**Background**

Packaging and handling plants run servo axes around the clock and repair them in their own workshops. One such operator needs a replacement AC servo motor with a holding brake and a resolver. It drives indexing tables and lifting axes, and must hold a raised load when power fails. Cost matters moderately: this is a middle-priced product, but a repair should not mean a new motor.

**Goals**

- 20 Nm at stall, 16 Nm continuously at 3000 rpm, and 60 Nm peak, from a 560 V DC bus.
- Hold at least 20 Nm at standstill without power; release on 24 V DC.
- Carry 1000 N across the middle of the shaft end and 200 N pushing inward, for 20,000 bearing hours at 3000 rpm.
- Let fitters reset the resolver's zero without disturbing the winding or bearings.
- Let each cable exit swivel by at least 200 degrees.

**Constraints**

- Flange to IEC FF165: spigot 130 j6, four M10 screws on a 165 mm circle, fitted from the motor side.
- Shaft end 24 k6 x 50 mm, key 8 x 7 x 40 mm, M8 centre thread.
- At most 300 mm behind the mounting face and 120 mm above the shaft axis, connectors included; flange and body within 160 mm square; at most 17 kg.
- Existing M23 cables: eight-pin power, twelve-pin signal. The drive reads a two-pole resolver (7 V, 10 kHz) and a PTC sensor.
- Air up to 40 °C, dust and splashing water (IP64). Ratings apply on an aluminium plate of 400 x 400 x 12 mm.
- 400 motors a year. The maker has machining, sheet metal, press, moulding, winding, welding and paint shops, and buys castings, extrusions, forgings, electronics and standard parts.

## Design

**Twenty newton metres in 300 mm**

The hard numbers are 20 Nm at standstill, where nothing stirs the air, and 300 mm behind the mounting face, connectors included. A fan would add length and another thing to repair, so heat must leave through the case and flange.

I start with a rotor of about 69 mm and a stack of 120 mm. At a gap radius of 34.5 mm, 20 Nm needs a shear stress of 20 / (2π × 0.0345² × 0.12) = 22 kPa. That is reasonable for magnets in an unventilated case. An induction rotor reaches perhaps half of it and would need twice the stack, making the motor about 385 mm long. A smaller, faster motor with a gearbox would bring backlash and a gearbox to maintain. I choose direct drive with permanent magnets.

Twelve teeth and ten poles keep the end turns short, since each coil surrounds one tooth. Separate teeth could be wound more tightly, but would put twelve joints in the magnetic circuit and in the roundness of the bore. I keep the stator as one ring and wind it with a needle. Its way between coils takes 2.8 mm, and the slot mouths open to 3 mm. Each coil has 45 turns of two 0.71 mm wires, and two coils share a slot: 71 mm² of copper in the 164 mm² between the liners, or 43%.

I estimate 1.45 Nm/A hot, so 14 A gives 20.3 Nm. Two coil pairs share each phase current, so each pair carries 7 A in 0.79 mm², or 8.8 A/mm². With an estimated 0.43 ohm a phase, stall costs 3 × 14² × 0.43 = 253 W. At 3000 rpm the unloaded voltage is 1.45 / √3 × 314 = 263 V between lines; a 560 V bus can make 396 V.

The field alternates at 250 Hz, so the stator uses 0.35 mm M270-35A sheets. The rotor core sees an almost steady field, so 2 mm DC01 sheets serve, and 60 make the stack. Both kinds are stamped: 333 stator sheets a motor justify a die even at 400 motors a year.

Forty NdFeB magnets sit on the core under a 0.3 mm glass band, leaving 0.7 mm of air. At 3000 rpm their 0.57 kg pulls outward with about 1800 N, spread round the rotor, and puts only 8 MPa into the band.

**A brake with a bearing inside it**

The brake must exceed the stall torque, which leads to a bought permanent-magnet unit of 23 Nm, 80 mm across. Brake, bearing and resolver in a row would be simple. Instead I put the 14 mm wide rear bearing inside the brake's field body, all but its last 2 mm, and save 12 mm of length. The price is that the brake is reached only by taking off the rear shield.

The brake gap is 0.3 mm, and heat could widen it by more than half. If the front bearing were fixed, 180 mm of aluminium would lie between it and the brake's seat. At 86 K above assembly temperature that grows 180 × 11.5e-6 × 86 = 0.18 mm more than steel, and the gap opens by as much. With the rear bearing fixed, only 12 mm lie between its shoulder and that seat, and the change is 0.01 mm. A shoulder and circlip hold its inner ring, and the resolver carrier clamps its outer ring. The front bearing floats on a wave washer, compressed 1.7 mm at 135 N/mm for 230 N.

The bearing centres stand 21 and 196 mm behind the mounting face. With 1000 N acting 25 mm in front of it, the front bearing takes 1000 × 221 / 175 = 1263 N and the rear one 263 N. Half the rotor's weight adds 21 N to each. The 6206 then lasts (20,300 / 1284)³ million turns, or 22,000 hours. On the 6204 the 200 N thrust joins the preload: 0.56 × 284 + 1.6 × 430 = 847 N, or 22,500 hours.

The shaft is C45. Even counting only the 20 mm core under the output keyway, 60 Nm makes 38 MPa. The 1000 N adds 25 MPa of bending at the keyway's inner end. With both taken 2.5 times for the notch, that is √(64² + 3 × 95²) = 177 MPa, against some 250 that C45 endures in reversal. Its seal land is hardened, and all seats are ground between the same centres.

**A case that keeps its grip when hot**

Aluminium carries heat and saves mass: the 2.2 kg housing would weigh 5.9 kg in cast iron and bring the motor to about 18.4 kg. An extrusion suits the long, constant section better than a casting. Both need boring, but the tie-screw holes, 5.5 mm wide and 179 mm long, come with the 6063 section, as does the stator's keyway; in a casting the holes would have to be drilled. The housing is sawn to length, turned and painted. Flange, rear shield and cover are turned and milled from 6061 bar.

The stack is shrunk in with 0.20 mm of interference. Aluminium outgrows steel by 0.0013 mm/K on 116 mm, so 0.07 mm remains at 120 °C. Even a plain ring of the thinnest wall round the stack, 5.5 mm, would then press with about 3.8 MPa, and friction would hold over 1000 Nm. The key only sets the angle. A pin behind the stack catches it if overheating ever frees it.

Fitters need room for M10 heads behind the flange. The housing's corners would come within 4 mm of the screw centres, so I turn them down to 142 mm across for the first 47 mm. That leaves 11.5 mm.

Four long M5 screws pull flange, housing and shield together. O-rings seal the case joints, a lip seal the shaft, and silicone gaskets the plinth under the connectors. The seals between fixed pieces sit in grooves or recesses, so bare metal meets bare metal and carries the earth.

**Insulation and leads**

PPS end caps carry the coils past the stack's edges. PET film lines the slots, shuts their mouths and separates the phases. The wound stator is impregnated with epoxy. A ring board joins the coils, and three PTC beads between the end turns trip the drive at 150 °C.

The leads of winding, sensors, brake and earth pass through two sleeved slots in the rear shield, where silicone grips them. Together with the resolver's they rise through wide windows into the receptacles. These stand 35 mm apart, which leaves the elbows 240 and 237 degrees of swivel. Each lead ends there in a crimped pin that clips out of its insert, so a damaged connector can be changed.

**Magnets in, magnets out**

The stator goes into the hot housing first, then the housing onto the flange. Rotor, brake, shield and rear bearing are joined on the bench, where the brake gap lies open: the hub slides on its key to a feeler gauge, and two set screws lock it. The rotor then enters between the centres of a fixture, because the magnets pull hard sideways. The tie screws follow.

The resolver follows, then the rear housing and the connectors. With the cover off and the rear housing still in place, loosening three clamps lets its stator turn to the zero.

**Against the brief**

- Flange, shaft end and cable interfaces: met, with a 130 j6 spigot, four 12 mm holes on 165 mm, a 24 k6 x 50 mm end with 8 x 7 x 40 key and M8 thread, and M23 receptacles of eight and twelve pins. The pin order must still be asked of the operator.
- Length 264.5 of 300 mm to the dust cap, height 105 of 120 mm above the axis, width 142 of 160 mm: met.
- Mass: about 14.7 kg as an estimate; to be weighed.
- 20 Nm stall and 16 Nm at 3000 rpm: to be tested. I estimate 305 W of loss at speed and 4.6 W/K to plate and air, so the case runs 66 K above 40 °C, at 106 °C, and the winding near 125 °C. A smaller plate means derating. At standstill one phase can carry √2 × 14 = 20 A and make twice its share of the heat; its temperature has yet to be worked out.
- 60 Nm peak: to be tested. 45 A gives 65 Nm before saturation. It sets about 560 kA/m against magnets whose knee lies at 630 at 150 °C, so the drive's current limit must be right. The power receptacle is rated 30 A, so such peaks must be short; how short is to be asked of its maker and set in the drive.
- Holding 20 Nm: the brake is rated 23 Nm at 100 °C; to be tested at full case temperature. Release on 24 V: met, with 19 W.
- 20,000 hours: met for bearing fatigue at nominal preload, at 22,000 with the shaft level. With the shaft pointing up, the rotor's 42 N adds to the thrust, but the preload falls by 27 N when hot, so the rear bearing still reaches about 21,500. A cold preload above 243 N would take it below 20,000, so the washer's force and fitted height need tolerances that prevent this. Grease life at 100 to 110 °C is to be tested.
- Swivel: 240 and 237 degrees without cable plugs, each with the other exit pointing rearward; with the operator's plugs on, to be tested. Resolver access: met.
- IP64: to be tested. Cost: not costed.

Three weak spots remain. PET film has little heat margin at 125 °C, so its ageing needs a test; if a phase runs hotter at standstill, a film of a higher class must replace it. The cold shrink fit stretches the housing by 0.17%, about 120 MPa on average and more in the thin flats, close to yield; a trial fit must show that the grip lasts. And changing the brake or a bearing means cutting the silicone round the leads and using the rotor fixture again.

design.py (build123d, millimetres) builds the pieces and their assembly, and ends with product, the parts list, where each made piece names the folder of its shop programs. Its other words: bodies: what moves as one, the first standing still; joins: how the copies of a body hold; joints: a tree, each at 0 in the pose drawn; holds_by: the pair that keeps a setting, or hand, or load; flexible: thin and springy; cables: drawn only; order: each copy with the way it comes from, and how far; show: about six seconds of the product at work; stands: false if it is held, hung or bolted down; mounted: what a wall, door or bench holds; yearly: how many are made in a year; spec: the ratings, loads, sizes and flows of such a product; drives: what moves each axis; tools: tool points with their payload. Part 1 of 3:

FILE: design.py
"""AC servo motor, 127 mm frame: 20 Nm, 3000 rpm, 560 V bus, with holding brake and resolver.

A station is a distance behind the mounting face. Pieces on the motor's axis are built along z, which
points rearward, with y upward. Turned outlines are rows of (diameter, z), front to rear; a third number
breaks that corner.
"""
import math

from build123d import *


# Fits, on the diameter
PLAY = 0.03  # off a pilot or register
BEARING_PRESS = 0.01  # k5 and k6 on the shaft
BEARING_PLAY = 0.02  # H7 in the shields
NIP = 0.25  # by which a clamped ring stands out of its seat; a bearing may come 0.12 narrow
LEAD_IN = 0.5
SEAL_LEAD_IN = 0.8
EDGE = 0.4
DRILL_POINT = 140
PITCH = {2.5: 0.45, 3: 0.5, 4: 0.7, 5: 0.8, 8: 1.25}
TAP_DRILL = {2.5: 2.05, 3: 2.5, 4: 3.3, 5: 4.2, 8: 6.8}
CLEARANCE = {2.5: 2.9, 3: 3.4, 4: 4.5, 5: 5.5}
SOCKET_HEAD = {2.5: (4.5, 2), 3: (5.5, 2.5), 4: (7, 3), 5: (8.5, 4)}  # ISO 4762: head and key

# Flange, IEC 60072 FF165
FLANGE_W = 142
FLANGE_CORNER_D = 188
FLANGE_T = 14
BOLT_CIRCLE = 165
BOLT_HOLE = 12
SPIGOT_D, SPIGOT_H = 130, 3.5  # j6
RECESS_D, RECESS_AT = 120, 2  # clear of a hub that stands on the shaft's shoulder
FLANGE_HUB_D = 70
AXIS_HEIGHT = FLANGE_W / 2

# Housing and rear shield
BODY_W = 127
BODY_CORNER_D = 157
HOUSING_L = 179
HOUSING_FRONT_BORE = 113
RELIEF_D, RELIEF_L, RELIEF_ANGLE = 142, 47, 35
GROOVE_W, GROOVE_DEPTH = 10.5, 1.2
BODY_GROOVES_APART = 54
TIE_SQUARE = 94
TIE_M = 5
TIE_L, TIE_SCREW_THREAD = 192, 22  # longer than stock screws
TIE_SINK_D, TIE_SINK = 9.5, 5.5
SHIELD_T = 10
REGISTER_D, REGISTER_L = 121, 6
SHIELD_BOSS_H = 4
SHIELD_ROOM_D, SHIELD_ROOM_FLOOR = 96, 2
SHIELD_WEB = 6
LEAD_SLOT_R, LEAD_SLOT_W, LEAD_SLOT_ARC = 42.5, 5, 22
POWER_SLOT_ANGLE, SIGNAL_SLOT_ANGLE = 114, 66
LEAD_POCKET_R, LEAD_POCKET_W, BOSS_RELIEF_W = 48, 16, 6  # room for the leads, before and behind the slots
SLEEVE_WALL, SLEEVE_L, POTTING_L = 0.5, 16.5, 10
PHASE_WIRE, BRAKE_WIRE, PTC_WIRE, SIGNAL_WIRE = 2.8, 1.6, 1.6, 1
BRAKE_LANES, PHASE_LANES, EARTH_LANE, PTC_LANES = (103, 105.5), (109, 113.5, 118), 124, (66, 62)  # angles in the slots
DOWEL_D, DOWEL_L, DOWEL_DEPTH, DOWEL_PRESS, DOWEL_PLAY = 3, 10, 6.5, 0.02, 0.1
DOWEL_ANGLE, BODY_DOWEL_R, REAR_DOWEL_R = 235, 66, 52.5
STOP_PIN_L, STOP_PIN_PLAY = 8, 0.6  # a dowel through the underside, this far behind the stack, whose length scatters
EARTH_R, EARTH_ANGLE, EARTH_M, EARTH_L = 52.5, 180, 4, 10
LUG_T, LUG_REACH, LUG_BARREL_D, LUG_ANGLE = 0.8, 14, 4.4, 160

# Rear housing, cover and plinth
REAR_W = 97
REAR_CORNER_D = 120
REAR_L = 39
REAR_BORE, REAR_PLAY = 90, 0.2  # it carries no bearing, so its registers are easy
REAR_GROOVES_APART = 44
REAR_SCREWS, REAR_M, REAR_SCREW_L, REAR_SINK_D, REAR_SINK = (85, 60), 4, 40, 8, 7  # under the cover
COVER_T = 6
COVER_SQUARE = 74
COVER_M, COVER_SCREW_L = 4, 10  # length
COVER_SINK_D, COVER_SINK = 8, 4
COVER_SEAT_D = 84
COVER_ROOM_D, COVER_ROOM_FLOOR = 76, 2
PLINTH_W, PLINTH_L, PLINTH_H = 68, 38, 15
PLINTH_SCREWS = (59, 30)
PLINTH_M, PLINTH_SCREW_L = 3, 16  # length
PLINTH_SINK_D, PLINTH_SINK = 6, 4.5
WINDOW_W, WINDOW_L, WINDOW_R, PLINTH_POCKET = 20, 24, 5, 6  # where the leads turn upward
LEAD_HOLE, BUSH_L = 18, 10
# The seals of plinth and receptacles lie in recesses, so that metal bears on metal and carries the earth
PLINTH_GASKET_T, PLINTH_GASKET_W, GASKET_PLAY, GASKET_RECESS_W, GASKET_RECESS = 1, 2, 0.2, 3, 0.8
CONNECTOR_RECESS_D = 22.2

# O-rings: bore and cord; a groove is 0.8 of the cord deep and 1.3 wide
BODY_ORING, REAR_ORING, COVER_ORING, CONNECTOR_ORING = (117, 2), (93, 1.5), (87, 1.5), (19, 1.5)
ORING_GROOVE = {2: (2.6, 1.6), 1.5: (2, 1.2)}
ORING_OFF_FACE = 2.9

# M23 x 1 angled receptacles
CONNECTORS_APART = 35
CONNECTOR_W, CONNECTOR_FLANGE_T, CONNECTOR_BASE_H = 25.7, 3, 11
CONNECTOR_SQUARE, CONNECTOR_M, CONNECTOR_SCREW_L = 19.8, 2.5, 8
ELBOW_D, ELBOW_AXIS_H, ELBOW_REACH = 25, 28, 23
ELBOW_CROWN_D, ELBOW_FLANK_ANGLE, ELBOW_FLANK_AT = 27, 32, 12
NECK_D, NECK_L, NECK_BORE = 20, 8, 17
NECK_RING_D, NECK_RING_BORE, NECK_RING_T, NECK_RING_GAP, NECK_RING_AT = 21.2, 18.8, 0.8, 2, 6
BARREL_THREAD, BARREL_D, BARREL_L, BARREL_BORE = 23, 22, 17, 20.4
BARREL_COLLAR, BARREL_THREAD_AT, BARREL_THREAD_END = 2, 4, 11  # an O-ring lies between collar and thread
BARREL_FLATS, BARREL_ORING = 21.6, (21, 1.5)
HOOD_SEAM = 0.3
BARREL_SPIGOT, CONNECTOR_PRESS = 4, 0.04  # of barrel, insert and pins
INSERT_FLOOR, INSERT_WALL = 8, 0.7
PIN_R, PIN_TAIL = 6.5, 3
POWER_PIN_D, THIN_PIN_D = 2, 1
POWER_PIN_ANGLES, THIN_PIN_ANGLES = (60, 0, -60), (120, 160, 200, 240)
CAP_D, CAP_L, CAP_END, CAP_GRIP = 26.5, 18.5, 2, 0.08
POWER_SWIVEL, SIGNAL_SWIVEL = (-224, 16), (-15, 222)  # each until it meets its neighbour

# Labels, left blank
LABEL_T = 0.2
RATING_LABEL = (38, 22)
WARNING_SIDE = 25

# Stator: 12 teeth
TEETH = 12
STATOR_D, STATOR_BORE = 116, 70
STATOR_SHRINK = 0.2  # the housing goes on at 180 C; it still grips with 0.07 at 120 C, and lets go at 170 C
STATOR_KEY, STATOR_KEY_L, STATOR_KEY_ANGLE = 4, 40, 45  # it only clocks the leads; the shrink fit carries the torque
STATOR_KEY_PRESS, STATOR_KEY_PLAY = 0.06, 0.2  # driven into the stack, and easy in the housing
STACK_AT, STACK_L = 41, 120
STATOR_SHEET_T, VARNISH_T = 0.35, 0.01  # the bonding varnish insulates each sheet from the next
TOOTH_W, SHOE_AT, YOKE_AT = 10, 37.5, 50.5
SLOT_MOUTH, SHOE_TIP = 3, 1.2
SLOT_CORNER = 0.5
TOOTH_NOTCH_R, TOOTH_NOTCH_ANGLE = 0.8, 5
PEG_R, PEG_HOLE, PEG_D, PEG_L = 53.5, 2.2, 2, 3
LINER_T, LINER_BEND_R = 0.25, 0.5
LINER_PROUD = 3  # past each end of the stack, lapping the end cap's foot
STRIP_T, WEDGE_W, SEPARATOR_PROUD = 0.5, 4.4, 12  # wedges shut the slots; separators part the phases, out to the end turns
FOOT_H, FOOT_POCKET = 3.5, (10, 6)
SADDLE_H, SADDLE_R = 2.5, 2
CHEEK_H, INNER_CHEEK_H, CHEEK_T, INNER_CHEEK_W, OUTER_CHEEK_W = 10.5, 7.5, 1.8, 14, 24
POST_D, DRAFT, CAP_FILLET = 3.4, 1, 0.5
COIL_GAP = 2.8  # the way of a needle of 2.2, three wires wide
WIRE_D, WIRES, TURNS = 0.71, 2, 45  # wound one over the other and joined side by side; copper fills 43% of the slot
TAIL_R, TAIL_ANGLE, TAIL_PROUD = 47.5, 7.5, 1
BOARD_D, BOARD_BORE, BOARD_T = 114, 86, 2
TAIL_HOLE, PHASE_HOLE = 1.8, 2.3
PHASE_PAD_R, PHASE_PAD_ANGLES = 53.5, (112, 120, 128)
PTC_D, PTC_L, PTC_FROM, PTC_HEIGHT, PTC_ANGLES = 3, 8, 42, 3.8, (90, 30, 330)  # one a phase, between its two end turns
PTC_SLEEVE_LAP = 1  # past each end of the bead
PTC_RUN_R, PTC_NOTCH_R, PTC_NOTCH_ANGLE = 56.8, 3.5, 60  # their leads run outside the end caps and pass the board's rim

# Rotor: 10 poles
POLES, MAGNETS_IN_ROW = 10, 4
CORE_D, CORE_SEAT_D, CORE_PLAY = 61, 35, 0.06
ROTOR_SHEET_T = 2
CORE_HOLE_D, CORE_HOLE_R = 6, 23.5
TONGUE_W, TONGUE_H, TONGUE_PLAY, CORE_KEYWAY_DEPTH = 5, 2.5, 0.1, 3
NUB_W, NUB_H = 2, 0.8
MAGNET_T, MAGNET_ARC = 3.5, 32  # the peak current sets 560 kA/m against them; at 150 C their knee lies at 630
BAND_T = 0.3
BALANCE_D, BALANCE_T, BALANCE_PRESS = 66, 4, 0.07

# Shaft, with an IEC 60072 end of 24 k6 x 50 and DIN 6885 keys
SHAFT_END_D, SHAFT_END_L = 24, 50
END_M, END_THREAD_L = 8, 22
CENTRE_MOUTH, CENTRE_BORE, CENTRE_DEPTH = 12.2, 8.4, 6  # DIN 332 D M8
TAIL_CENTRE = 4  # across its cone of 60 degrees
KEY_W, KEY_H, KEYWAY_DEPTH = 8, 7, 4
KEY_PRESS = 0.03  # P9
OUTPUT_KEY_L, BRAKE_KEY_L = 40, 14
SEAL = (28, 47, 7)  # DIN 3760
SEAL_LAND_END = 12
SEAL_SHOULDER_D = 43
COLLAR_D = 40
UNDERCUT_W, UNDERCUT_DEPTH = 2, 0.3
NUT_M, NUT_PITCH, NUT_H, NUT_KEY = 12, 1, 6, 18
THREAD_RELIEF_D = 10.4
LOCK_WASHER = (13, 18, 1)

# Bearings: bore, outside, width, inner ring; DIN 471 circlip: shaft, groove, thickness
# The rear one, inside the brake, is fixed, so that heat leaves the brake's gap alone; the front one floats on a wave washer
FRONT_BEARING, REAR_BEARING = (30, 62, 16, 40.3), (20, 47, 14, 28.6)
FRONT_BEARING_AT, REAR_BEARING_AT = 13, 189
FRONT_BALL_D, BALL_PLAY = 9.5, 0.1
REAR_SHOULDER_D = 41.5
REAR_CIRCLIP, CIRCLIP_PLAY = (20, 19, 1.2), 0.1
WAVE_D, WAVE_BORE, WAVE_T, WAVES = 61, 51, 0.6, 4
WAVE_FREE, WAVE_FITTED = 4.2, 2.5  # at 135 N/mm: 230 N cold, and 200 N when the hot case has grown 0.2

# Permanent-magnet brake
BRAKE_D, BRAKE_BORE, BRAKE_GAP = 80, 48.5, 0.3
BRAKE_PILOT_D, BRAKE_PILOT_PLAY = 54, 0.2
BRAKE_HUB_AT, BRAKE_HUB_L, BRAKE_HUB_D, BRAKE_SEAT_D = 167, 16, 38, 25
HUB_ADJUST = 1  # the hub slides this far on its key to set the gap, and two set screws lock it
HUB_M, HUB_SCREW_L = 4, 8
BRAKE_PLATE_D, BRAKE_PLATE_T, ARMATURE_T, ARMATURE_FACE = 66, 6.5, 3.5, 11
BRAKE_SCREW_R, BRAKE_M, BRAKE_SCREW_L, BRAKE_SINK_D = 33, 4, 12, 9.2

# Size 21 resolver: 2.062 inch outside, 0.5 inch bore
RESOLVER_D, RESOLVER_L, RESOLVER_STEP_D, RESOLVER_STEP, RESOLVER_BORE = 52.4, 26, 47, 17, 33
RESOLVER_ROTOR_D, RESOLVER_ROTOR_L, RESOLVER_SEAT_D = 32, 24, 12.7
CARRIER_D, CARRIER_FLOOR, CARRIER_BORE = 72, 3, 40
CARRIER_SCREW_R, CARRIER_M, CARRIER_SCREW_L = 31, 3, 25
CLAMP_D, CLAMP_T, CLAMP_FLAT, CLAMP_SCREW_L = 14, 3, 4.5, 8

# Stations and sizes that follow from the above
SHIELD_AT = FLANGE_T + HOUSING_L
REAR_AT = SHIELD_AT + SHIELD_T
COVER_AT = REAR_AT + REAR_L
PLINTH_AT = REAR_AT + REAR_L / 2
PLINTH_SEAT = REAR_W / 2
CONNECTOR_SEAT = PLINTH_SEAT + PLINTH_H
STATOR_SHEET_COUNT, ROTOR_SHEET_COUNT = round(STACK_L / (STATOR_SHEET_T + VARNISH_T)), round(STACK_L / ROTOR_SHEET_T)
STATOR_SHEET_PITCH = STACK_L / STATOR_SHEET_COUNT
STACK_END = STACK_AT + STACK_L
TOOTH_PITCH = 360 / TEETH
TOOTH_ANGLES = [TOOTH_PITCH * (k + 0.5) for k in range(TEETH)]
SLOT_ANGLES = [angle + TOOTH_PITCH / 2 for angle in TOOTH_ANGLES]
PHASE_SLOTS = range(1, TEETH, 2)  # those in which two phases meet
POLE_ANGLES = [90 + 360 / POLES * (k + 0.5) for k in range(POLES)]
THREE_UP, THREE_DOWN = (90, 210, 330), (30, 150, 270)
MAGNET_L = STACK_L / MAGNETS_IN_ROW
COIL_FROM, COIL_TO, COIL_CORE_W = SHOE_AT + LINER_T, YOKE_AT - LINER_T, TOOTH_W + 2 * LINER_T
LINER_L, CAPS_APART = STACK_L + 2 * LINER_PROUD, STACK_L + 2 * FOOT_H
FRONT_CAP_AT, REAR_CAP_AT = STACK_AT - FOOT_H, STACK_END + FOOT_H
BOARD_AT = REAR_CAP_AT + CHEEK_H
PTC_AT = REAR_CAP_AT + PTC_HEIGHT
STOP_PIN_AT = STACK_END + STOP_PIN_PLAY + DOWEL_D / 2
WAVE_AT = FRONT_BEARING_AT - WAVE_FITTED
FLANGE_HUB_END = FRONT_BEARING_AT + FRONT_BEARING[2]
COLLAR_END = STACK_AT - BALANCE_T
SHIELD_BACK = SHIELD_T + SHIELD_BOSS_H
BRAKE_FLOOR = SHIELD_BACK - SHIELD_WEB
BRAKE_AT = BRAKE_HUB_AT + ARMATURE_FACE + BRAKE_GAP
BRAKE_L = SHIELD_AT + BRAKE_FLOOR - BRAKE_AT
HUB_SCREWS = [(90, BRAKE_SEAT_D / 2 + KEY_H - KEYWAY_DEPTH), (210, BRAKE_SEAT_D / 2)]  # angle, and the tip's radius: on the key, on the shaft
SLEEVE_AT = SHIELD_AT + SHIELD_ROOM_FLOOR - 1
POTTING_AT = SLEEVE_AT + SLEEVE_L - POTTING_L
CARRIER_AT = SHIELD_AT + SHIELD_BACK
CARRIER_H = CARRIER_FLOOR + RESOLVER_STEP - NIP
REAR_BEARING_END = REAR_BEARING_AT + REAR_BEARING[2]
CARRIER_PILOT = CARRIER_AT - REAR_BEARING_END
RESOLVER_AT = CARRIER_AT + CARRIER_FLOOR
CLAMP_AT = RESOLVER_AT + RESOLVER_STEP
NUT_AT = RESOLVER_AT + RESOLVER_ROTOR_L + LOCK_WASHER[2]
SHAFT_TAIL = NUT_AT + NUT_H + NUT_PITCH
OUTPUT_KEY_AT, BRAKE_KEY_AT = -SHAFT_END_L / 2, BRAKE_HUB_AT + BRAKE_HUB_L / 2
RELIEF_CONE = (BODY_CORNER_D - RELIEF_D) / 2 / math.tan(math.radians(RELIEF_ANGLE))

# Depths of thread: what the screw takes, and two pitches
TIE_THREAD = FLANGE_T - (REAR_AT - TIE_SINK - TIE_L) + 2 * PITCH[TIE_M]
REAR_THREAD = REAR_SCREW_L - (REAR_L - REAR_SINK) + 2 * PITCH[REAR_M]
COVER_THREAD = COVER_SCREW_L - (COVER_T - COVER_SINK) + 2 * PITCH[COVER_M]
PLINTH_THREAD = PLINTH_SCREW_L - (PLINTH_H - PLINTH_SINK) + 2 * PITCH[PLINTH_M]
CONNECTOR_THREAD = CONNECTOR_SCREW_L - CONNECTOR_FLANGE_T + 2 * PITCH[CONNECTOR_M]
CLAMP_THREAD = CLAMP_SCREW_L - CLAMP_T + 2 * PITCH[CARRIER_M]
BRAKE_THREAD = BRAKE_SCREW_L - SHIELD_WEB + 2 * PITCH[BRAKE_M]
EARTH_THREAD = EARTH_L - 2 * LUG_T + 2 * PITCH[EARTH_M]

BELOW = (Align.CENTER, Align.CENTER, Align.MAX)
ABOVE = (Align.CENTER, Align.CENTER, Align.MIN)


def polar(r, angle):
    return r * math.cos(math.radians(angle)), r * math.sin(math.radians(angle))


def ring_of(r, angles):
    return [polar(r, angle) for angle in angles]


def corners(w, h=None):
    return [(sx * w / 2, sy * (h or w) / 2) for sx, sy in ((1, 1), (-1, 1), (-1, -1), (1, -1))]


BOLT_HOLES = ring_of(BOLT_CIRCLE / 2, (45, 135, 225, 315))
BODY_DOWEL, REAR_DOWEL = polar(BODY_DOWEL_R, DOWEL_ANGLE), polar(REAR_DOWEL_R, DOWEL_ANGLE)
CONNECTOR_XS = (-CONNECTORS_APART / 2, CONNECTORS_APART / 2)
CONNECTOR_SPOTS = [(x, 0) for x in CONNECTOR_XS]
CONNECTOR_HOLES = [(x + dx, dy) for x in CONNECTOR_XS for dx, dy in corners(CONNECTOR_SQUARE)]
TAIL_ANGLES = [angle + side * TAIL_ANGLE for angle in TOOTH_ANGLES for side in (-1, 1)]
POWER_PINS = [*ring_of(PIN_R, POWER_PIN_ANGLES), (0, 0)]  # U, V, W, earth
THIN_PINS = ring_of(PIN_R, THIN_PIN_ANGLES)  # two for the brake, two spare
SIGNAL_PINS = ring_of(PIN_R, range(10, 360, 40)) + ring_of(PIN_R / 2.5, THREE_UP)


def chamfered(rows):
    """A turned outline as (radius, z), its corners broken."""
    points = [Vector(row[0] / 2, row[1]) for row in rows]
    out = []
    for k, (row, point) in enumerate(zip(rows, points)):
        if len(row) == 2:
            out.append(point)
        else:
            out += [point + (points[k + step] - point).normalized() * row[2] for step in (-1, 1)]
    return [(point.X, point.Y) for point in out]


def half_section(outside, inside):
    """The sketch that is revolved into a turned piece."""
    with BuildSketch(Plane.XZ) as section:
        with BuildLine():
            Polyline(*dict.fromkeys(chamfered(outside) + chamfered(inside)[::-1]), close=True)
        make_face()
    return section.sketch


def clipped_square(width, corner_d, grooves_apart=None):
    """The outline of the extruded sections, with two grooves a side."""
    with BuildSketch() as outline:
        Rectangle(width, width)
        Circle(corner_d / 2, mode=Mode.INTERSECT)
        if grooves_apart:
            for side in (-1, 1):
                with Locations(*[(side * width / 2, y) for y in (-grooves_apart / 2, grooves_apart / 2)]):
                    Trapezoid(GROOVE_W, GROOVE_DEPTH, 45, rotation=90 * side,
                              align=(Align.CENTER, Align.MIN), mode=Mode.SUBTRACT)
    return outline.sketch


def on_face(z, points, up=True):
    """Places for holes in the face at z, which looks along z or against it."""
    return Locations(*[Location((x, y, z), (0 if up else 180, 0, 0)) for x, y in points])


def sink(d, depth):
    Cylinder(d / 2, depth, align=BELOW, mode=Mode.SUBTRACT)


def countersink(d, depth):
    Cone(d / 2 - depth, d / 2, depth, align=BELOW, mode=Mode.SUBTRACT)


def drilled(d, depth):
    sink(d, depth)
    with Locations((0, 0, -depth)):
        Cone(0, d / 2, d / 2 / math.tan(math.radians(DRILL_POINT / 2)), align=BELOW, mode=Mode.SUBTRACT)


def tapped(m, depth):
    sink(m, depth)
    drilled(TAP_DRILL[m], depth + 2 * PITCH[m])


def ring_groove(outer_d, root_d, start, width):
    with BuildSketch(Plane.XY.offset(start)) as groove:
        Circle(outer_d / 2)
        Circle(root_d / 2, mode=Mode.SUBTRACT)
    extrude(groove.sketch, width, mode=Mode.SUBTRACT)


def register_groove(bore, oring, middle):
    """Root diameter, start and width of the O-ring's groove in a register that enters this bore."""
    width, depth = ORING_GROOVE[oring[1]]
    return bore - 2 * depth, middle - width / 2, width


def face_groove(oring):
    """Outer and inner diameter and depth of the O-ring's groove in a flat face."""
    width, depth = ORING_GROOVE[oring[1]]
    return sum(oring) + width, sum(oring) - width, depth


def rim(part, *heights):
    """The outer edges of a plate's faces at these heights."""
    faces = [part.faces().filter_by(Plane.XY).filter_by_position(Axis.Z, z - 0.01, z + 0.01) for z in heights]
    return [edge for level in faces for edge in level.sort_by(SortBy.AREA)[-1].outer_wire().edges()]


# ---------------------------------------------------------------- the case

FLANGE_OUTSIDE = [
    (RECESS_D + 2, -SPIGOT_H), (SPIGOT_D, -SPIGOT_H, LEAD_IN), (SPIGOT_D, 0),
    (FLANGE_CORNER_D, 0), (FLANGE_CORNER_D, FLANGE_T),
    (REGISTER_D - PLAY, FLANGE_T), (REGISTER_D - PLAY, FLANGE_T + REGISTER_L, SEAL_LEAD_IN),
    (FLANGE_HUB_D, FLANGE_T + REGISTER_L), (FLANGE_HUB_D, FLANGE_HUB_END, LEAD_IN), (FLANGE_HUB_D - 4, FLANGE_HUB_END)]
FLANGE_INSIDE = [
    (RECESS_D + 2, -SPIGOT_H), (RECESS_D, -SPIGOT_H, LEAD_IN), (RECESS_D, RECESS_AT),
    (SEAL[1], RECESS_AT, LEAD_IN), (SEAL[1], RECESS_AT + SEAL[2]),
    (SEAL_SHOULDER_D, RECESS_AT + SEAL[2]), (SEAL_SHOULDER_D, WAVE_AT),
    (FRONT_BEARING[1] + BEARING_PLAY, WAVE_AT), (FRONT_BEARING[1] + BEARING_PLAY, FLANGE_HUB_END, SEAL_LEAD_IN),
    (FLANGE_HUB_D - 4, FLANGE_HUB_END)]
FLANGE_GROOVE = register_groove(REGISTER_D, BODY_ORING, FLANGE_T + ORING_OFF_FACE)


def make_flange():
    with BuildPart() as flange:
        revolve(half_section(FLANGE_OUTSIDE, FLANGE_INSIDE), Axis.Z)
        Box(FLANGE_W, FLANGE_W, 4 * FLANGE_HUB_END, mode=Mode.INTERSECT)
        chamfer(rim(flange, 0, FLANGE_T), EDGE)
        ring_groove(REGISTER_D, *FLANGE_GROOVE)
        with on_face(FLANGE_T, BOLT_HOLES):
            sink(BOLT_HOLE, FLANGE_T)
            countersink(BOLT_HOLE + 2 * LEAD_IN, LEAD_IN)
        with on_face(FLANGE_T, corners(TIE_SQUARE)):
            tapped(TIE_M, TIE_THREAD)
        with on_face(FLANGE_T, [BODY_DOWEL]):
            drilled(DOWEL_D - DOWEL_PRESS, DOWEL_DEPTH)
    return flange.part


STATOR_SHOULDER, REGISTER_DEPTH = STACK_AT - FLANGE_T, REGISTER_L + 0.5
HOUSING_OUTSIDE = [(RELIEF_D - 4, 0), (RELIEF_D, 0), (RELIEF_D, RELIEF_L), (BODY_CORNER_D, RELIEF_L + RELIEF_CONE)]
HOUSING_INSIDE = [
    (RELIEF_D - 4, 0), (REGISTER_D, 0, SEAL_LEAD_IN), (REGISTER_D, REGISTER_DEPTH),
    (HOUSING_FRONT_BORE, REGISTER_DEPTH), (HOUSING_FRONT_BORE, STATOR_SHOULDER),
    (STATOR_D, STATOR_SHOULDER), (STATOR_D, HOUSING_L - REGISTER_DEPTH, SEAL_LEAD_IN),
    (REGISTER_D, HOUSING_L - REGISTER_DEPTH), (REGISTER_D, HOUSING_L, SEAL_LEAD_IN), (BODY_CORNER_D, HOUSING_L)]


def housing_keyway():
    """It is extruded with the section, and ends inside both O-rings."""
    with BuildSketch() as keyway:
        with PolarLocations(STATOR_D / 2, 1, STATOR_KEY_ANGLE):
            Rectangle(STATOR_KEY + 2 * STATOR_KEY_PLAY, STATOR_KEY + STATOR_KEY_PLAY)
            Rectangle(STATOR_KEY, STATOR_KEY + STATOR_KEY_PLAY, align=(Align.MAX, Align.CENTER))
    return keyway.sketch


def make_housing():
    with BuildPart() as housing:
        revolve(half_section(HOUSING_OUTSIDE[1:], HOUSING_INSIDE), Axis.Z)
        extrude(clipped_square(BODY_W, FLANGE_CORNER_D, BODY_GROOVES_APART), HOUSING_L, mode=Mode.INTERSECT)
        extrude(housing_keyway(), HOUSING_L, mode=Mode.SUBTRACT)
        with on_face(HOUSING_L, corners(TIE_SQUARE)):
            sink(CLEARANCE[TIE_M], HOUSING_L)
        for z in (0, HOUSING_L):
            with on_face(z, [BODY_DOWEL], up=z > 0):
                drilled(DOWEL_D + DOWEL_PLAY, DOWEL_DEPTH)
        with Locations(Plane((0, -BODY_W / 2, STOP_PIN_AT - FLANGE_T), z_dir=(0, -1, 0))):
            sink(DOWEL_D - DOWEL_PRESS, STOP_PIN_L)
    return housing.part


SHIELD_OUTSIDE = [
    (SHIELD_ROOM_D, -REGISTER_L), (REGISTER_D - PLAY, -REGISTER_L, SEAL_LEAD_IN), (REGISTER_D - PLAY, 0),
    (BODY_CORNER_D, 0), (BODY_CORNER_D, SHIELD_T),
    (REAR_BORE - REAR_PLAY, SHIELD_T), (REAR_BORE - REAR_PLAY, SHIELD_BACK, EDGE), (CARRIER_D, SHIELD_BACK)]
REAR_SEAT_D, REAR_SHOULDER = REAR_BEARING[1] + BEARING_PLAY, REAR_BEARING_AT - SHIELD_AT
SHIELD_INSIDE = [
    (SHIELD_ROOM_D, -REGISTER_L), (REAR_SHOULDER_D, -REGISTER_L), (REAR_SHOULDER_D, REAR_SHOULDER),
    (REAR_SEAT_D, REAR_SHOULDER), (REAR_SEAT_D, SHIELD_BACK, LEAD_IN), (CARRIER_D, SHIELD_BACK)]
SHIELD_GROOVE = register_groove(REGISTER_D, BODY_ORING, -ORING_OFF_FACE)
BRAKE_POCKET_D = BRAKE_D + 1
OVER_BOTH_SLOTS = (SIGNAL_SLOT_ANGLE - LEAD_SLOT_ARC / 2, POWER_SLOT_ANGLE + LEAD_SLOT_ARC / 2)


def arc_slot(r, start, end, width, z=0):
    with BuildSketch(Plane.XY.offset(z)) as slot:
        SlotArc(CenterArc((0, 0), r, start, end - start, mode=Mode.PRIVATE), width)
    return slot.sketch


def lead_slot(angle, width):
    return arc_slot(LEAD_SLOT_R, angle - LEAD_SLOT_ARC / 2, angle + LEAD_SLOT_ARC / 2, width)


def make_rear_shield():
    *groove, groove_depth = face_groove(REAR_ORING)
    with BuildPart() as shield:
        revolve(half_section(SHIELD_OUTSIDE, SHIELD_INSIDE), Axis.Z)
        Box(BODY_W, BODY_W, 4 * SHIELD_BACK, mode=Mode.INTERSECT)
        chamfer(rim(shield, 0, SHIELD_T), EDGE)
        ring_groove(REGISTER_D, *SHIELD_GROOVE)
        ring_groove(SHIELD_ROOM_D, BRAKE_PILOT_D - BRAKE_PILOT_PLAY, -REGISTER_L, REGISTER_L + SHIELD_ROOM_FLOOR)
        ring_groove(BRAKE_POCKET_D, BRAKE_PILOT_D - BRAKE_PILOT_PLAY, 0, BRAKE_FLOOR)
        ring_groove(*groove, SHIELD_T - groove_depth, groove_depth)
        extrude(arc_slot(LEAD_POCKET_R, *OVER_BOTH_SLOTS, LEAD_POCKET_W, -REGISTER_L), REGISTER_L + SHIELD_ROOM_FLOOR,
                dir=(0, 0, 1), mode=Mode.SUBTRACT)
        extrude(arc_slot(LEAD_SLOT_R, *OVER_BOTH_SLOTS, BOSS_RELIEF_W, SHIELD_T), SHIELD_BOSS_H, dir=(0, 0, 1), mode=Mode.SUBTRACT)
        for angle in (POWER_SLOT_ANGLE, SIGNAL_SLOT_ANGLE):
            extrude(lead_slot(angle, LEAD_SLOT_W), SHIELD_BACK, dir=(0, 0, 1), mode=Mode.SUBTRACT)
        with on_face(SHIELD_T, corners(TIE_SQUARE)):
            sink(CLEARANCE[TIE_M], SHIELD_T)
            sink(TIE_SINK_D, TIE_SINK)
        with on_face(SHIELD_T, corners(*REAR_SCREWS)):
            tapped(REAR_M, REAR_THREAD)
        with on_face(SHIELD_BACK, ring_of(BRAKE_SCREW_R, THREE_DOWN)):
            sink(CLEARANCE[BRAKE_M], SHIELD_WEB)
            countersink(BRAKE_SINK_D, (BRAKE_SINK_D - BRAKE_M) / 2)
        with on_face(SHIELD_BACK, ring_of(CARRIER_SCREW_R, THREE_UP)):
            sink(CARRIER_M, SHIELD_WEB)
        with on_face(-REGISTER_L, [polar(EARTH_R, EARTH_ANGLE)], up=False):
            tapped(EARTH_M, EARTH_THREAD)
        with on_face(0, [BODY_DOWEL], up=False):
            drilled(DOWEL_D - DOWEL_PRESS, DOWEL_DEPTH)
        with on_face(SHIELD_T, [REAR_DOWEL]):
            drilled(DOWEL_D - DOWEL_PRESS, DOWEL_DEPTH)
    return shield.part


REAR_INSIDE = [
    (REAR_CORNER_D, 0), (REAR_BORE, 0, LEAD_IN), (REAR_BORE, REAR_L - REGISTER_L),
    (COVER_SEAT_D, REAR_L - REGISTER_L), (COVER_SEAT_D, REAR_L, LEAD_IN), (REAR_CORNER_D, REAR_L)]
WINDOW_DEPTH = REAR_W / 2 - math.floor(math.sqrt(REAR_BORE ** 2 - (CONNECTORS_APART + WINDOW_W) ** 2) / 2)


def window(margin=0.0):
    """The opening for one receptacle's leads, or an outline this far outside it."""
    with BuildSketch(mode=Mode.PRIVATE) as outline:
        RectangleRounded(WINDOW_W + 2 * margin, WINDOW_L + 2 * margin, WINDOW_R + margin)
    return outline.sketch


def make_rear_housing():
    roof = Plane((0, REAR_W / 2, REAR_L / 2), x_dir=(1, 0, 0), z_dir=(0, 1, 0))
    with BuildPart() as housing:
        revolve(half_section([REAR_INSIDE[0], REAR_INSIDE[-1]], REAR_INSIDE), Axis.Z)
        extrude(clipped_square(REAR_W, BODY_CORNER_D, REAR_GROOVES_APART), REAR_L, mode=Mode.INTERSECT)
        with on_face(REAR_L, corners(*REAR_SCREWS)):
            sink(CLEARANCE[REAR_M], REAR_L)
            sink(REAR_SINK_D, REAR_SINK)
        with on_face(REAR_L, corners(COVER_SQUARE)):
            tapped(COVER_M, COVER_THREAD)
        with on_face(0, [REAR_DOWEL], up=False):
            drilled(DOWEL_D + DOWEL_PLAY, DOWEL_DEPTH)
        with BuildSketch(roof):
            with Locations(*CONNECTOR_SPOTS):
                add(window())
        extrude(amount=-WINDOW_DEPTH, mode=Mode.SUBTRACT)
        with Locations(roof):
            with on_face(0, corners(*PLINTH_SCREWS)):
                tapped(PLINTH_M, PLINTH_THREAD)
    return housing.part


COVER_OUTSIDE = [
    (COVER_ROOM_D + 2, -REGISTER_L), (COVER_SEAT_D - REAR_PLAY, -REGISTER_L, SEAL_LEAD_IN), (COVER_SEAT_D - REAR_PLAY, 0),
    (REAR_CORNER_D, 0), (REAR_CORNER_D, COVER_T), (0, COVER_T)]
COVER_INSIDE = [
    (COVER_ROOM_D + 2, -REGISTER_L), (COVER_ROOM_D, -REGISTER_L, LEAD_IN), (COVER_ROOM_D, COVER_ROOM_FLOOR),
    (0, COVER_ROOM_FLOOR)]


def make_cover():
    *groove, groove_depth = face_groove(COVER_ORING)
    with BuildPart() as cover:
        revolve(half_section(COVER_OUTSIDE, COVER_INSIDE), Axis.Z)
        Box(REAR_W, REAR_W, 4 * COVER_T, mode=Mode.INTERSECT)
        chamfer(rim(cover, 0, COVER_T), EDGE)
        ring_groove(*groove, 0, groove_depth)
        with on_face(COVER_T, corners(COVER_SQUARE)):
            sink(CLEARANCE[COVER_M], COVER_T)
            sink(COVER_SINK_D, COVER_SINK)
    return cover.part


def make_plinth():
    with BuildPart() as plinth:
        Box(PLINTH_W, PLINTH_L, PLINTH_H, align=ABOVE)
        for margin, depth in ((0, PLINTH_POCKET), (GASKET_RECESS_W, GASKET_RECESS)):
            with BuildSketch():
                with Locations(*CONNECTOR_SPOTS):
                    add(window(margin))
            extrude(amount=depth, mode=Mode.SUBTRACT)
        with on_face(PLINTH_H, CONNECTOR_SPOTS):
            sink(LEAD_HOLE, PLINTH_H)
            sink(CONNECTOR_RECESS_D, face_groove(CONNECTOR_ORING)[2])
        with on_face(PLINTH_H, corners(*PLINTH_SCREWS)):
            sink(CLEARANCE[PLINTH_M], PLINTH_H)
            sink(PLINTH_SINK_D, PLINTH_SINK)
        with on_face(PLINTH_H, CONNECTOR_HOLES):
            tapped(CONNECTOR_M, CONNECTOR_THREAD)
    return plinth.part


def make_plinth_gasket():
    outer = GASKET_RECESS_W - GASKET_PLAY
    with BuildPart() as gasket:
        with BuildSketch():
            add(window(outer))
            add(window(outer - PLINTH_GASKET_W), mode=Mode.SUBTRACT)
        extrude(amount=PLINTH_GASKET_T)
    return gasket.part


LABEL_CORNER = 1


def make_rating_label():
    with BuildPart() as label:
        with BuildSketch():
            RectangleRounded(*RATING_LABEL, LABEL_CORNER)
        extrude(amount=LABEL_T)
    return label.part


WARNING_CORNERS = ring_of(WARNING_SIDE / math.sqrt(3), THREE_DOWN)


def make_warning_label():
    with BuildPart() as label:
        with BuildSketch() as triangle:
            Polygon(*WARNING_CORNERS, align=None)
            fillet(triangle.vertices(), LABEL_CORNER)
        extrude(amount=LABEL_T)
    return label.part


# ---------------------------------------------------------------- the stator

def beside_slot(r, offset):
    """The point at radius r that lies this far from the slot's middle, toward the tooth on the x axis."""
    return polar(r, TOOTH_PITCH / 2 - math.degrees(math.asin(offset / r)))


SHOE_CORNER = beside_slot(STATOR_BORE / 2 + SHOE_TIP, SLOT_MOUTH / 2)
SHOE_SLOPE = math.degrees(math.atan2(SHOE_CORNER[1] - TOOTH_W / 2, SHOE_AT - SHOE_CORNER[0]))


def slot_outline():
    """The slot that follows the tooth on the x axis, from its mouth round to its mouth."""
    side = [beside_slot(STATOR_BORE / 2 - 2, SLOT_MOUTH / 2), SHOE_CORNER, (SHOE_AT, TOOTH_W / 2), (YOKE_AT, TOOTH_W / 2)]
    bottom = (YOKE_AT, YOKE_AT * math.tan(math.radians(TOOTH_PITCH / 2)))
    other = [Vector(x, -y).rotate(Axis.Z, TOOTH_PITCH) for x, y in reversed(side)]
    return [*side, bottom, *[(point.X, point.Y) for point in other]]


TOOTH_NOTCHES = ring_of(STATOR_BORE / 2, (-TOOTH_NOTCH_ANGLE, TOOTH_NOTCH_ANGLE))


def key_notch():
    with BuildSketch(mode=Mode.PRIVATE) as notch:
        with PolarLocations(STATOR_D / 2, 1, STATOR_KEY_ANGLE - TOOTH_ANGLES[0]):
            Rectangle(STATOR_KEY, STATOR_KEY - STATOR_KEY_PRESS)
    return notch.sketch


def make_stator_lamination():
    # The electrical steel is bought coated with bonding varnish, and baked as a stack
    with BuildSketch() as slot:
        Polygon(*slot_outline(), align=None)
        fillet(slot.vertices().filter_by(lambda v: SHOE_AT < math.hypot(v.X, v.Y) < YOKE_AT + 1), SLOT_CORNER)
    with BuildPart() as lamination:
        with BuildSketch():
            Circle((STATOR_D + STATOR_SHRINK) / 2)
            Circle(STATOR_BORE / 2, mode=Mode.SUBTRACT)
            with PolarLocations(0, TEETH):
                add(slot.sketch, mode=Mode.SUBTRACT)
                with Locations(*TOOTH_NOTCHES):
                    Circle(TOOTH_NOTCH_R, mode=Mode.SUBTRACT)
            with PolarLocations(PEG_R, TEETH):
                Circle(PEG_HOLE / 2, mode=Mode.SUBTRACT)
            add(key_notch(), mode=Mode.SUBTRACT)
        extrude(amount=STATOR_SHEET_T)
    return lamination.part


LINER_CORNERS = slot_outline()[1:-1]  # right round the slot, from one shoe's tip to the other's


def make_slot_liner():
    with BuildPart() as liner:
        with BuildSketch():
            with BuildLine() as line:
                FilletPolyline(*LINER_CORNERS, radius=LINER_BEND_R + LINER_T)
                offset(line.wire(), LINER_T, side=Side.LEFT, kind=Kind.INTERSECTION)
            make_face()
        extrude(amount=LINER_L / 2, both=True)
    return liner.part


# Radii in the slot's middle: the wedge lies on the liner behind both shoes, and the separator stands on it
HALF_PITCH = math.radians(TOOTH_PITCH / 2)
SHOE_BACK = math.pi / 2 - HALF_PITCH - math.radians(SHOE_SLOPE)
WEDGE_AT = (math.sqrt((STATOR_BORE / 2 + SHOE_TIP) ** 2 - (SLOT_MOUTH / 2) ** 2)
            + (WEDGE_W - SLOT_MOUTH) / 2 * math.tan(SHOE_BACK) + LINER_T / math.cos(SHOE_BACK))
SEPARATOR_FROM, SEPARATOR_TO = WEDGE_AT + STRIP_T, COIL_TO / math.cos(HALF_PITCH) - STRIP_T / 4


def make_strip(width, length):
    with BuildPart() as strip:
        with BuildSketch():
            Rectangle(width, length)
        extrude(amount=STRIP_T)
    return strip.part


def make_slot_wedge():
    return make_strip(WEDGE_W, LINER_L)


def make_phase_separator():
    return make_strip(SEPARATOR_TO - SEPARATOR_FROM, STACK_L + 2 * SEPARATOR_PROUD)


def make_slot_resin():
    # What fills the needle's way beside one coil; what soaks the turns and coats the board isn't drawn
    with BuildPart() as resin:
        with BuildSketch():
            with Locations((SEPARATOR_FROM, STRIP_T / 2)):
                Rectangle(SEPARATOR_TO - SEPARATOR_FROM - LINER_T, (COIL_GAP - STRIP_T) / 2, align=Align.MIN)
        extrude(amount=STACK_L / 2, both=True)
    return resin.part


def with_post(length, width):
    """A pad that ends at the back of the outer cheek, and the post behind it."""
    back = COIL_TO + CHEEK_T
    with BuildSketch(mode=Mode.PRIVATE) as pad:
        with Locations((back, 0)):
            RectangleRounded(length, width, CHEEK_T / 3, align=(Align.MAX, Align.CENTER))
            Rectangle(PEG_R - back, POST_D, align=(Align.MIN, Align.CENTER))
        with Locations((PEG_R, 0)):
            Circle(POST_D / 2)
        fillet(pad.vertices().filter_by(lambda v: abs(v.X - back) < 0.01 and abs(v.Y) < POST_D), CAP_FILLET)
    return pad.sketch


def make_end_cap():
    with BuildPart() as cap:
        with BuildSketch(Plane.YZ.offset(COIL_FROM - CHEEK_T / 2)) as saddle:
            Trapezoid(COIL_CORE_W, SADDLE_H, 90 - DRAFT, align=(Align.CENTER, Align.MIN))
            fillet(saddle.vertices().group_by(Axis.Y)[-1], SADDLE_R)
        extrude(amount=COIL_TO - COIL_FROM + CHEEK_T)
        with BuildSketch():
            with Locations((COIL_FROM - CHEEK_T / 2, 0)):
                RectangleRounded(CHEEK_T, INNER_CHEEK_W, CHEEK_T / 3)
        extrude(amount=INNER_CHEEK_H, taper=DRAFT)
        extrude(with_post(CHEEK_T, OUTER_CHEEK_W), CHEEK_H, taper=DRAFT)
        fillet(cap.edges().filter_by(lambda e: e.is_interior), CAP_FILLET)
        extrude(with_post(COIL_TO - COIL_FROM + 2 * CHEEK_T, TOOTH_W), -FOOT_H, taper=DRAFT)  # the foot
        with BuildSketch(Plane.XY.offset(-FOOT_H)):
            with Locations(((COIL_FROM + COIL_TO) / 2, 0)):
                RectangleRounded(*FOOT_POCKET, 2 * CAP_FILLET)
        extrude(amount=FOOT_H, taper=DRAFT, mode=Mode.SUBTRACT)
        with Locations((PEG_R, 0)):
            Cylinder(PEG_D / 2, CHEEK_H + PEG_L, align=ABOVE)  # carries the board
            Cylinder(PEG_D / 2, FOOT_H + PEG_L, align=BELOW)  # enters the stack
        chamfer(cap.edges().group_by(Axis.Z)[0] + cap.edges().group_by(Axis.Z)[-1], EDGE)
    return cap.part


def coil_outline(x, build):
    with BuildSketch(Plane.YZ.offset(x)) as outline:
        RectangleRounded(COIL_CORE_W + 2 * build, CAPS_APART + 2 * (SADDLE_H + build), SADDLE_R + build)
    return outline.sketch


def make_coil():
    # The turns are drawn as one body, with both twisted ends of the wires
    builds = {x: x * math.tan(HALF_PITCH) - COIL_GAP / 2 / math.cos(HALF_PITCH) - COIL_CORE_W / 2 for x in (COIL_FROM, COIL_TO)}
    with BuildPart() as coil:
        loft([coil_outline(x, build) for x, build in builds.items()], ruled=True)
        extrude(coil_outline(COIL_FROM, 0), COIL_TO - COIL_FROM, mode=Mode.SUBTRACT)
        chamfer([edge for end in coil.faces().filter_by(Plane.YZ) for edge in end.inner_wires()[0].edges()], LINER_BEND_R)
        with on_face(CAPS_APART / 2, ring_of(TAIL_R, (-TAIL_ANGLE, TAIL_ANGLE))):
            Cylinder(WIRES * WIRE_D / 2, CHEEK_H + BOARD_T + TAIL_PROUD, align=ABOVE)
    return coil.part


BOARD_HOLES = [(TAIL_HOLE, TAIL_R, TAIL_ANGLES), (PHASE_HOLE, PHASE_PAD_R, PHASE_PAD_ANGLES), (PEG_HOLE, PEG_R, TOOTH_ANGLES)]
PTC_NOTCH = polar(BOARD_D / 2, PTC_NOTCH_ANGLE)


def make_connection_board():
    with BuildPart() as board:
        with BuildSketch():
            Circle(BOARD_D / 2)
            Circle(BOARD_BORE / 2, mode=Mode.SUBTRACT)
            with Locations(PTC_NOTCH):
                Circle(PTC_NOTCH_R, mode=Mode.SUBTRACT)
            for d, r, angles in BOARD_HOLES:
                with Locations(*ring_of(r, angles)):
                    Circle(d / 2, mode=Mode.SUBTRACT)
        extrude(amount=BOARD_T)
    return board.part


def make_ptc_sensor():
    with BuildPart() as sensor:
        Cylinder(PTC_D / 2, PTC_L, align=ABOVE)
        fillet(sensor.edges().group_by(Axis.Z)[0], PTC_D / 3)
    return sensor.part


def make_ptc_sleeve():
    with BuildPart() as sleeve:
        with Locations((0, 0, -PTC_SLEEVE_LAP)):
            Cylinder(PTC_D / 2 + SLEEVE_WALL, PTC_L + 2 * PTC_SLEEVE_LAP, align=ABOVE)
        Cylinder(PTC_D / 2, PTC_L + PTC_SLEEVE_LAP, align=ABOVE, mode=Mode.SUBTRACT)
    return sleeve.part

# ---------------------------------------------------------------- the rotor

def shaft_steps(stock=0.0):
    """Diameter and end of each step; stock lies on those that are ground."""
    return [(SHAFT_END_D + BEARING_PRESS + stock, 0), (SEAL[0] + stock, SEAL_LAND_END),
            (FRONT_BEARING[0] + BEARING_PRESS + stock, FLANGE_HUB_END), (COLLAR_D, COLLAR_END),
            (CORE_SEAT_D + stock, BRAKE_HUB_AT - HUB_ADJUST), (BRAKE_SEAT_D - PLAY + stock, REAR_BEARING_AT),
            (REAR_BEARING[0] + BEARING_PRESS + stock, RESOLVER_AT), (RESOLVER_SEAT_D - PLAY + stock, NUT_AT - UNDERCUT_W),
            (NUT_M, SHAFT_TAIL)]


def shaft_outside(stock=0.0):
    steps = [(0, -SHAFT_END_L), *shaft_steps(stock), (0, SHAFT_TAIL)]
    rows = [steps[0]]
    for (d, z), (following, _) in zip(steps, steps[1:]):
        lead = (SEAL_LEAD_IN if z <= 0 or z == SHAFT_TAIL else LEAD_IN,) if abs(d - following) > 1 else ()
        rows += [(d, z), (following, z, *lead)] if following > d else [(d, z, *lead), (following, z)]
    return rows[1:]


SHAFT_GROOVES = [  # outside, root, start, width
    (SHAFT_END_D, SHAFT_END_D - 2 * UNDERCUT_DEPTH, -UNDERCUT_W, UNDERCUT_W),
    (FRONT_BEARING[0], FRONT_BEARING[0] - 2 * UNDERCUT_DEPTH, FLANGE_HUB_END - UNDERCUT_W, UNDERCUT_W),
    (CORE_SEAT_D, CORE_SEAT_D - 2 * UNDERCUT_DEPTH, COLLAR_END, UNDERCUT_W),
    (REAR_BEARING[0], REAR_BEARING[0] - 2 * UNDERCUT_DEPTH, REAR_BEARING_AT, UNDERCUT_W),
    (REAR_CIRCLIP[0], REAR_CIRCLIP[1], REAR_BEARING_END, REAR_CIRCLIP[2] + CIRCLIP_PLAY),
    (RESOLVER_SEAT_D, RESOLVER_SEAT_D - 2 * UNDERCUT_DEPTH, RESOLVER_AT, UNDERCUT_W),
    (NUT_M, THREAD_RELIEF_D, NUT_AT - UNDERCUT_W, UNDERCUT_W)]
CORE_KEYWAY_L = BRAKE_HUB_AT - STACK_AT + TONGUE_W
KEYWAYS = [  # seat, middle, length, width, depth
    (SHAFT_END_D, OUTPUT_KEY_AT, OUTPUT_KEY_L, KEY_W - KEY_PRESS, KEYWAY_DEPTH),
    (CORE_SEAT_D, (STACK_AT + BRAKE_HUB_AT) / 2, CORE_KEYWAY_L, TONGUE_W, CORE_KEYWAY_DEPTH),
    (BRAKE_SEAT_D, BRAKE_KEY_AT, BRAKE_KEY_L, KEY_W - KEY_PRESS, KEYWAY_DEPTH)]


def centre_depth(mouth):
    """To the point of a centre's cone of 60 degrees."""
    return mouth / 2 / math.tan(math.radians(30))


def centre_hole(mouth):
    Cone(0, mouth / 2, centre_depth(mouth), align=BELOW, mode=Mode.SUBTRACT)


def make_shaft():
    with BuildPart() as shaft:
        revolve(half_section(shaft_outside(), [(0, -SHAFT_END_L), (0, SHAFT_TAIL)]), Axis.Z)
        for d, *groove in SHAFT_GROOVES:
            ring_groove(d + 1, *groove)
        for d, middle, length, width, depth in KEYWAYS:
            with BuildSketch(Plane((0, d / 2 - depth, middle), x_dir=(0, 0, 1), z_dir=(0, 1, 0))):
                SlotOverall(length, width)
            extrude(amount=depth + 1, mode=Mode.SUBTRACT)
        with on_face(-SHAFT_END_L, [(0, 0)], up=False):
            tapped(END_M, END_THREAD_L)
            sink(CENTRE_BORE, CENTRE_DEPTH)
            centre_hole(CENTRE_MOUTH)
        with on_face(SHAFT_TAIL, [(0, 0)]):
            centre_hole(TAIL_CENTRE)
    return shaft.part


def rotor_outline():
    with BuildSketch() as outline:
        Circle(CORE_D / 2)
        with PolarLocations(CORE_D / 2, POLES, 90):
            Rectangle(2 * NUB_H, NUB_W)  # these place the magnets
        Circle((CORE_SEAT_D + CORE_PLAY) / 2, mode=Mode.SUBTRACT)
        with Locations((0, CORE_SEAT_D / 2)):
            Rectangle(TONGUE_W - TONGUE_PLAY, 2 * TONGUE_H)  # runs in the shaft's keyway
        with Locations(*ring_of(CORE_HOLE_R, POLE_ANGLES)):
            Circle(CORE_HOLE_D / 2, mode=Mode.SUBTRACT)
    return outline.sketch


def make_rotor_lamination():
    with BuildPart() as lamination:
        extrude(rotor_outline(), ROTOR_SHEET_T)
    return lamination.part


def make_magnet():
    with BuildPart() as magnet:
        with BuildSketch(Plane.XZ.rotated((0, 0, -MAGNET_ARC / 2))):
            with Locations((CORE_D / 2, 0)):
                Rectangle(MAGNET_T, MAGNET_L, align=Align.MIN)
        revolve(axis=Axis.Z, revolution_arc=MAGNET_ARC)
    return magnet.part


def make_ring(bore, outside, height):
    with BuildPart() as ring:
        with BuildSketch():
            Circle(outside / 2)
            Circle(bore / 2, mode=Mode.SUBTRACT)
        extrude(amount=height)
    return ring.part


def make_rotor_band():
    return make_ring(CORE_D + 2 * MAGNET_T, CORE_D + 2 * (MAGNET_T + BAND_T), STACK_L)


def faced(d, middle, length, lead):
    """One side of a plain ring, with both edges broken."""
    return [(middle, 0), (d, 0, lead), (d, length, lead), (middle, length)]


BALANCE_OUTSIDE = faced(BALANCE_D, CORE_D, BALANCE_T, EDGE)
BALANCE_INSIDE = faced(CORE_SEAT_D - BALANCE_PRESS, CORE_D, BALANCE_T, LEAD_IN)


def make_balance_ring():
    with BuildPart() as ring:
        revolve(half_section(BALANCE_OUTSIDE, BALANCE_INSIDE), Axis.Z)
    return ring.part


def make_key(length, width=KEY_W, height=KEY_H):
    with BuildPart() as key:
        with BuildSketch(Plane((0, 0, 0), x_dir=(0, 0, 1), z_dir=(0, 1, 0))):
            SlotOverall(length, width)
        extrude(amount=height)
    return key.part


# ---------------------------------------------------------------- bearings and seals

def make_inner_ring(bore, outside, width, shoulder, ball=None):
    with BuildPart() as ring:
        revolve(half_section([(shoulder, 0), (shoulder, width)], faced(bore, shoulder, width, 0.3)), Axis.Z)
        if ball:
            with Locations((0, 0, width / 2)):
                Torus((bore + outside) / 4, (ball + BALL_PLAY) / 2, mode=Mode.SUBTRACT)  # the raceway
    return ring.part


def make_outer_ring(bore, outside, width, shoulder, ball=None):
    lip = shoulder + 0.6
    with BuildPart() as ring:
        revolve(half_section(faced(outside, lip, width, 0.3), [(lip, 0), (lip, width)]), Axis.Z)
        for z in (0, width - 0.3):
            ring_groove(0.87 * outside, shoulder, z, 0.3)  # the shields lie back
        if ball:
            with Locations((0, 0, width / 2)):
                Torus((bore + outside) / 4, ball / 2)  # the row of balls, drawn as one
    return ring.part


def make_circlip(shaft, groove, thickness):
    with BuildPart() as circlip:
        with BuildSketch():
            with Locations((0, 0.6)):
                Circle(groove / 2 + 2.6)
            with Locations(*ring_of(groove / 2 + 2.2, (259, 281))):
                Circle(2.4)
                Circle(1, mode=Mode.SUBTRACT)
            Circle(groove / 2, mode=Mode.SUBTRACT)
            Rectangle(1.6, shaft, align=(Align.CENTER, Align.MAX), mode=Mode.SUBTRACT)
        extrude(amount=thickness)
    return circlip.part


def make_wave_washer():
    rise, steps = WAVE_FITTED - WAVE_T, 8
    with BuildPart() as washer:
        for wave in range(WAVES):
            for k in range(steps + 1):
                plane = Plane.XZ.rotated((0, 0, 360 / WAVES * (wave + k / steps)))
                height = rise * min(max(abs(k - steps / 2) - 1, 0), 2) / 2
                with BuildSketch(plane):
                    with Locations((WAVE_BORE / 2, height)):
                        Rectangle((WAVE_D - WAVE_BORE) / 2, WAVE_T, align=Align.MIN)
            loft(ruled=True)
    return washer.part


def make_shaft_seal():
    shaft, outside, width = SEAL
    back = [(shaft + 1, 0), (outside, 0), (outside, width, LEAD_IN), (outside - 3, width)]
    lip = [(shaft + 1, 0), (shaft + 1, 3.8), (shaft - 0.3, 5.2), (shaft + 2.5, 6.5), (shaft + 6, 6.5), (shaft + 6, 1.5),
           (outside - 3, 1.5), (outside - 3, width)]
    with BuildPart() as seal:
        revolve(half_section(back, lip), Axis.Z)
    return seal.part


def make_oring(bore, cord):
    with BuildPart() as oring:
        Torus((bore + cord) / 2, cord / 2)
    return oring.part


# ---------------------------------------------------------------- brake and resolver

def make_brake_field_body():
    pilot_at = SHIELD_AT - REGISTER_L - BRAKE_AT - LEAD_IN
    inside = [(BRAKE_BORE, 0), (BRAKE_BORE, pilot_at), (BRAKE_PILOT_D, pilot_at), (BRAKE_PILOT_D, BRAKE_L, LEAD_IN),
              (BRAKE_D - 4, BRAKE_L)]
    with BuildPart() as body:
        revolve(half_section(faced(BRAKE_D, BRAKE_D - 4, BRAKE_L, LEAD_IN), inside), Axis.Z)
        ring_groove(BRAKE_D - 9, BRAKE_BORE + 10, 0, 1.5)  # the potted coil, between the two poles
        with on_face(BRAKE_L, ring_of(BRAKE_SCREW_R, THREE_DOWN)):
            tapped(BRAKE_M, BRAKE_THREAD)
    return body.part


def hub_screw_plane(angle, r):
    return Plane((*polar(r, angle), BRAKE_PLATE_T / 2), z_dir=(*polar(1, angle), 0))


def make_brake_armature():
    disc_at = ARMATURE_FACE - ARMATURE_T
    outside = [(BRAKE_PLATE_D, 0), (BRAKE_PLATE_D, BRAKE_PLATE_T), (BRAKE_PLATE_D - 6, BRAKE_PLATE_T),
               (BRAKE_PLATE_D - 6, disc_at), (BRAKE_D, disc_at), (BRAKE_D, ARMATURE_FACE), (BRAKE_BORE, ARMATURE_FACE),
               (BRAKE_BORE, BRAKE_PLATE_T), (BRAKE_HUB_D, BRAKE_PLATE_T), (BRAKE_HUB_D, BRAKE_HUB_L)]
    with BuildPart() as armature:
        revolve(half_section(outside, faced(BRAKE_SEAT_D, BRAKE_HUB_D, BRAKE_HUB_L, LEAD_IN)), Axis.Z)
        Box(KEY_W + PLAY, BRAKE_SEAT_D / 2 + KEY_H - KEYWAY_DEPTH + 0.3, BRAKE_HUB_L,
            align=(Align.CENTER, Align.MIN, Align.MIN), mode=Mode.SUBTRACT)
        with Locations(*[hub_screw_plane(angle, BRAKE_PLATE_D / 2) for angle, _ in HUB_SCREWS]):
            sink(HUB_M, BRAKE_PLATE_D / 2)
    return armature.part


CARRIER_OUTSIDE = [  # its pilot clamps the rear bearing's outer ring
    (CARRIER_BORE, -CARRIER_PILOT), (REAR_BEARING[1] - PLAY, -CARRIER_PILOT, EDGE), (REAR_BEARING[1] - PLAY, NIP),
    (CARRIER_D, NIP, LEAD_IN), (CARRIER_D, CARRIER_H, LEAD_IN), (CARRIER_D - 4, CARRIER_H)]
CARRIER_INSIDE = [
    (CARRIER_BORE, -CARRIER_PILOT), (CARRIER_BORE, CARRIER_FLOOR), (RESOLVER_D + PLAY, CARRIER_FLOOR),
    (RESOLVER_D + PLAY, CARRIER_H, LEAD_IN), (CARRIER_D - 4, CARRIER_H)]
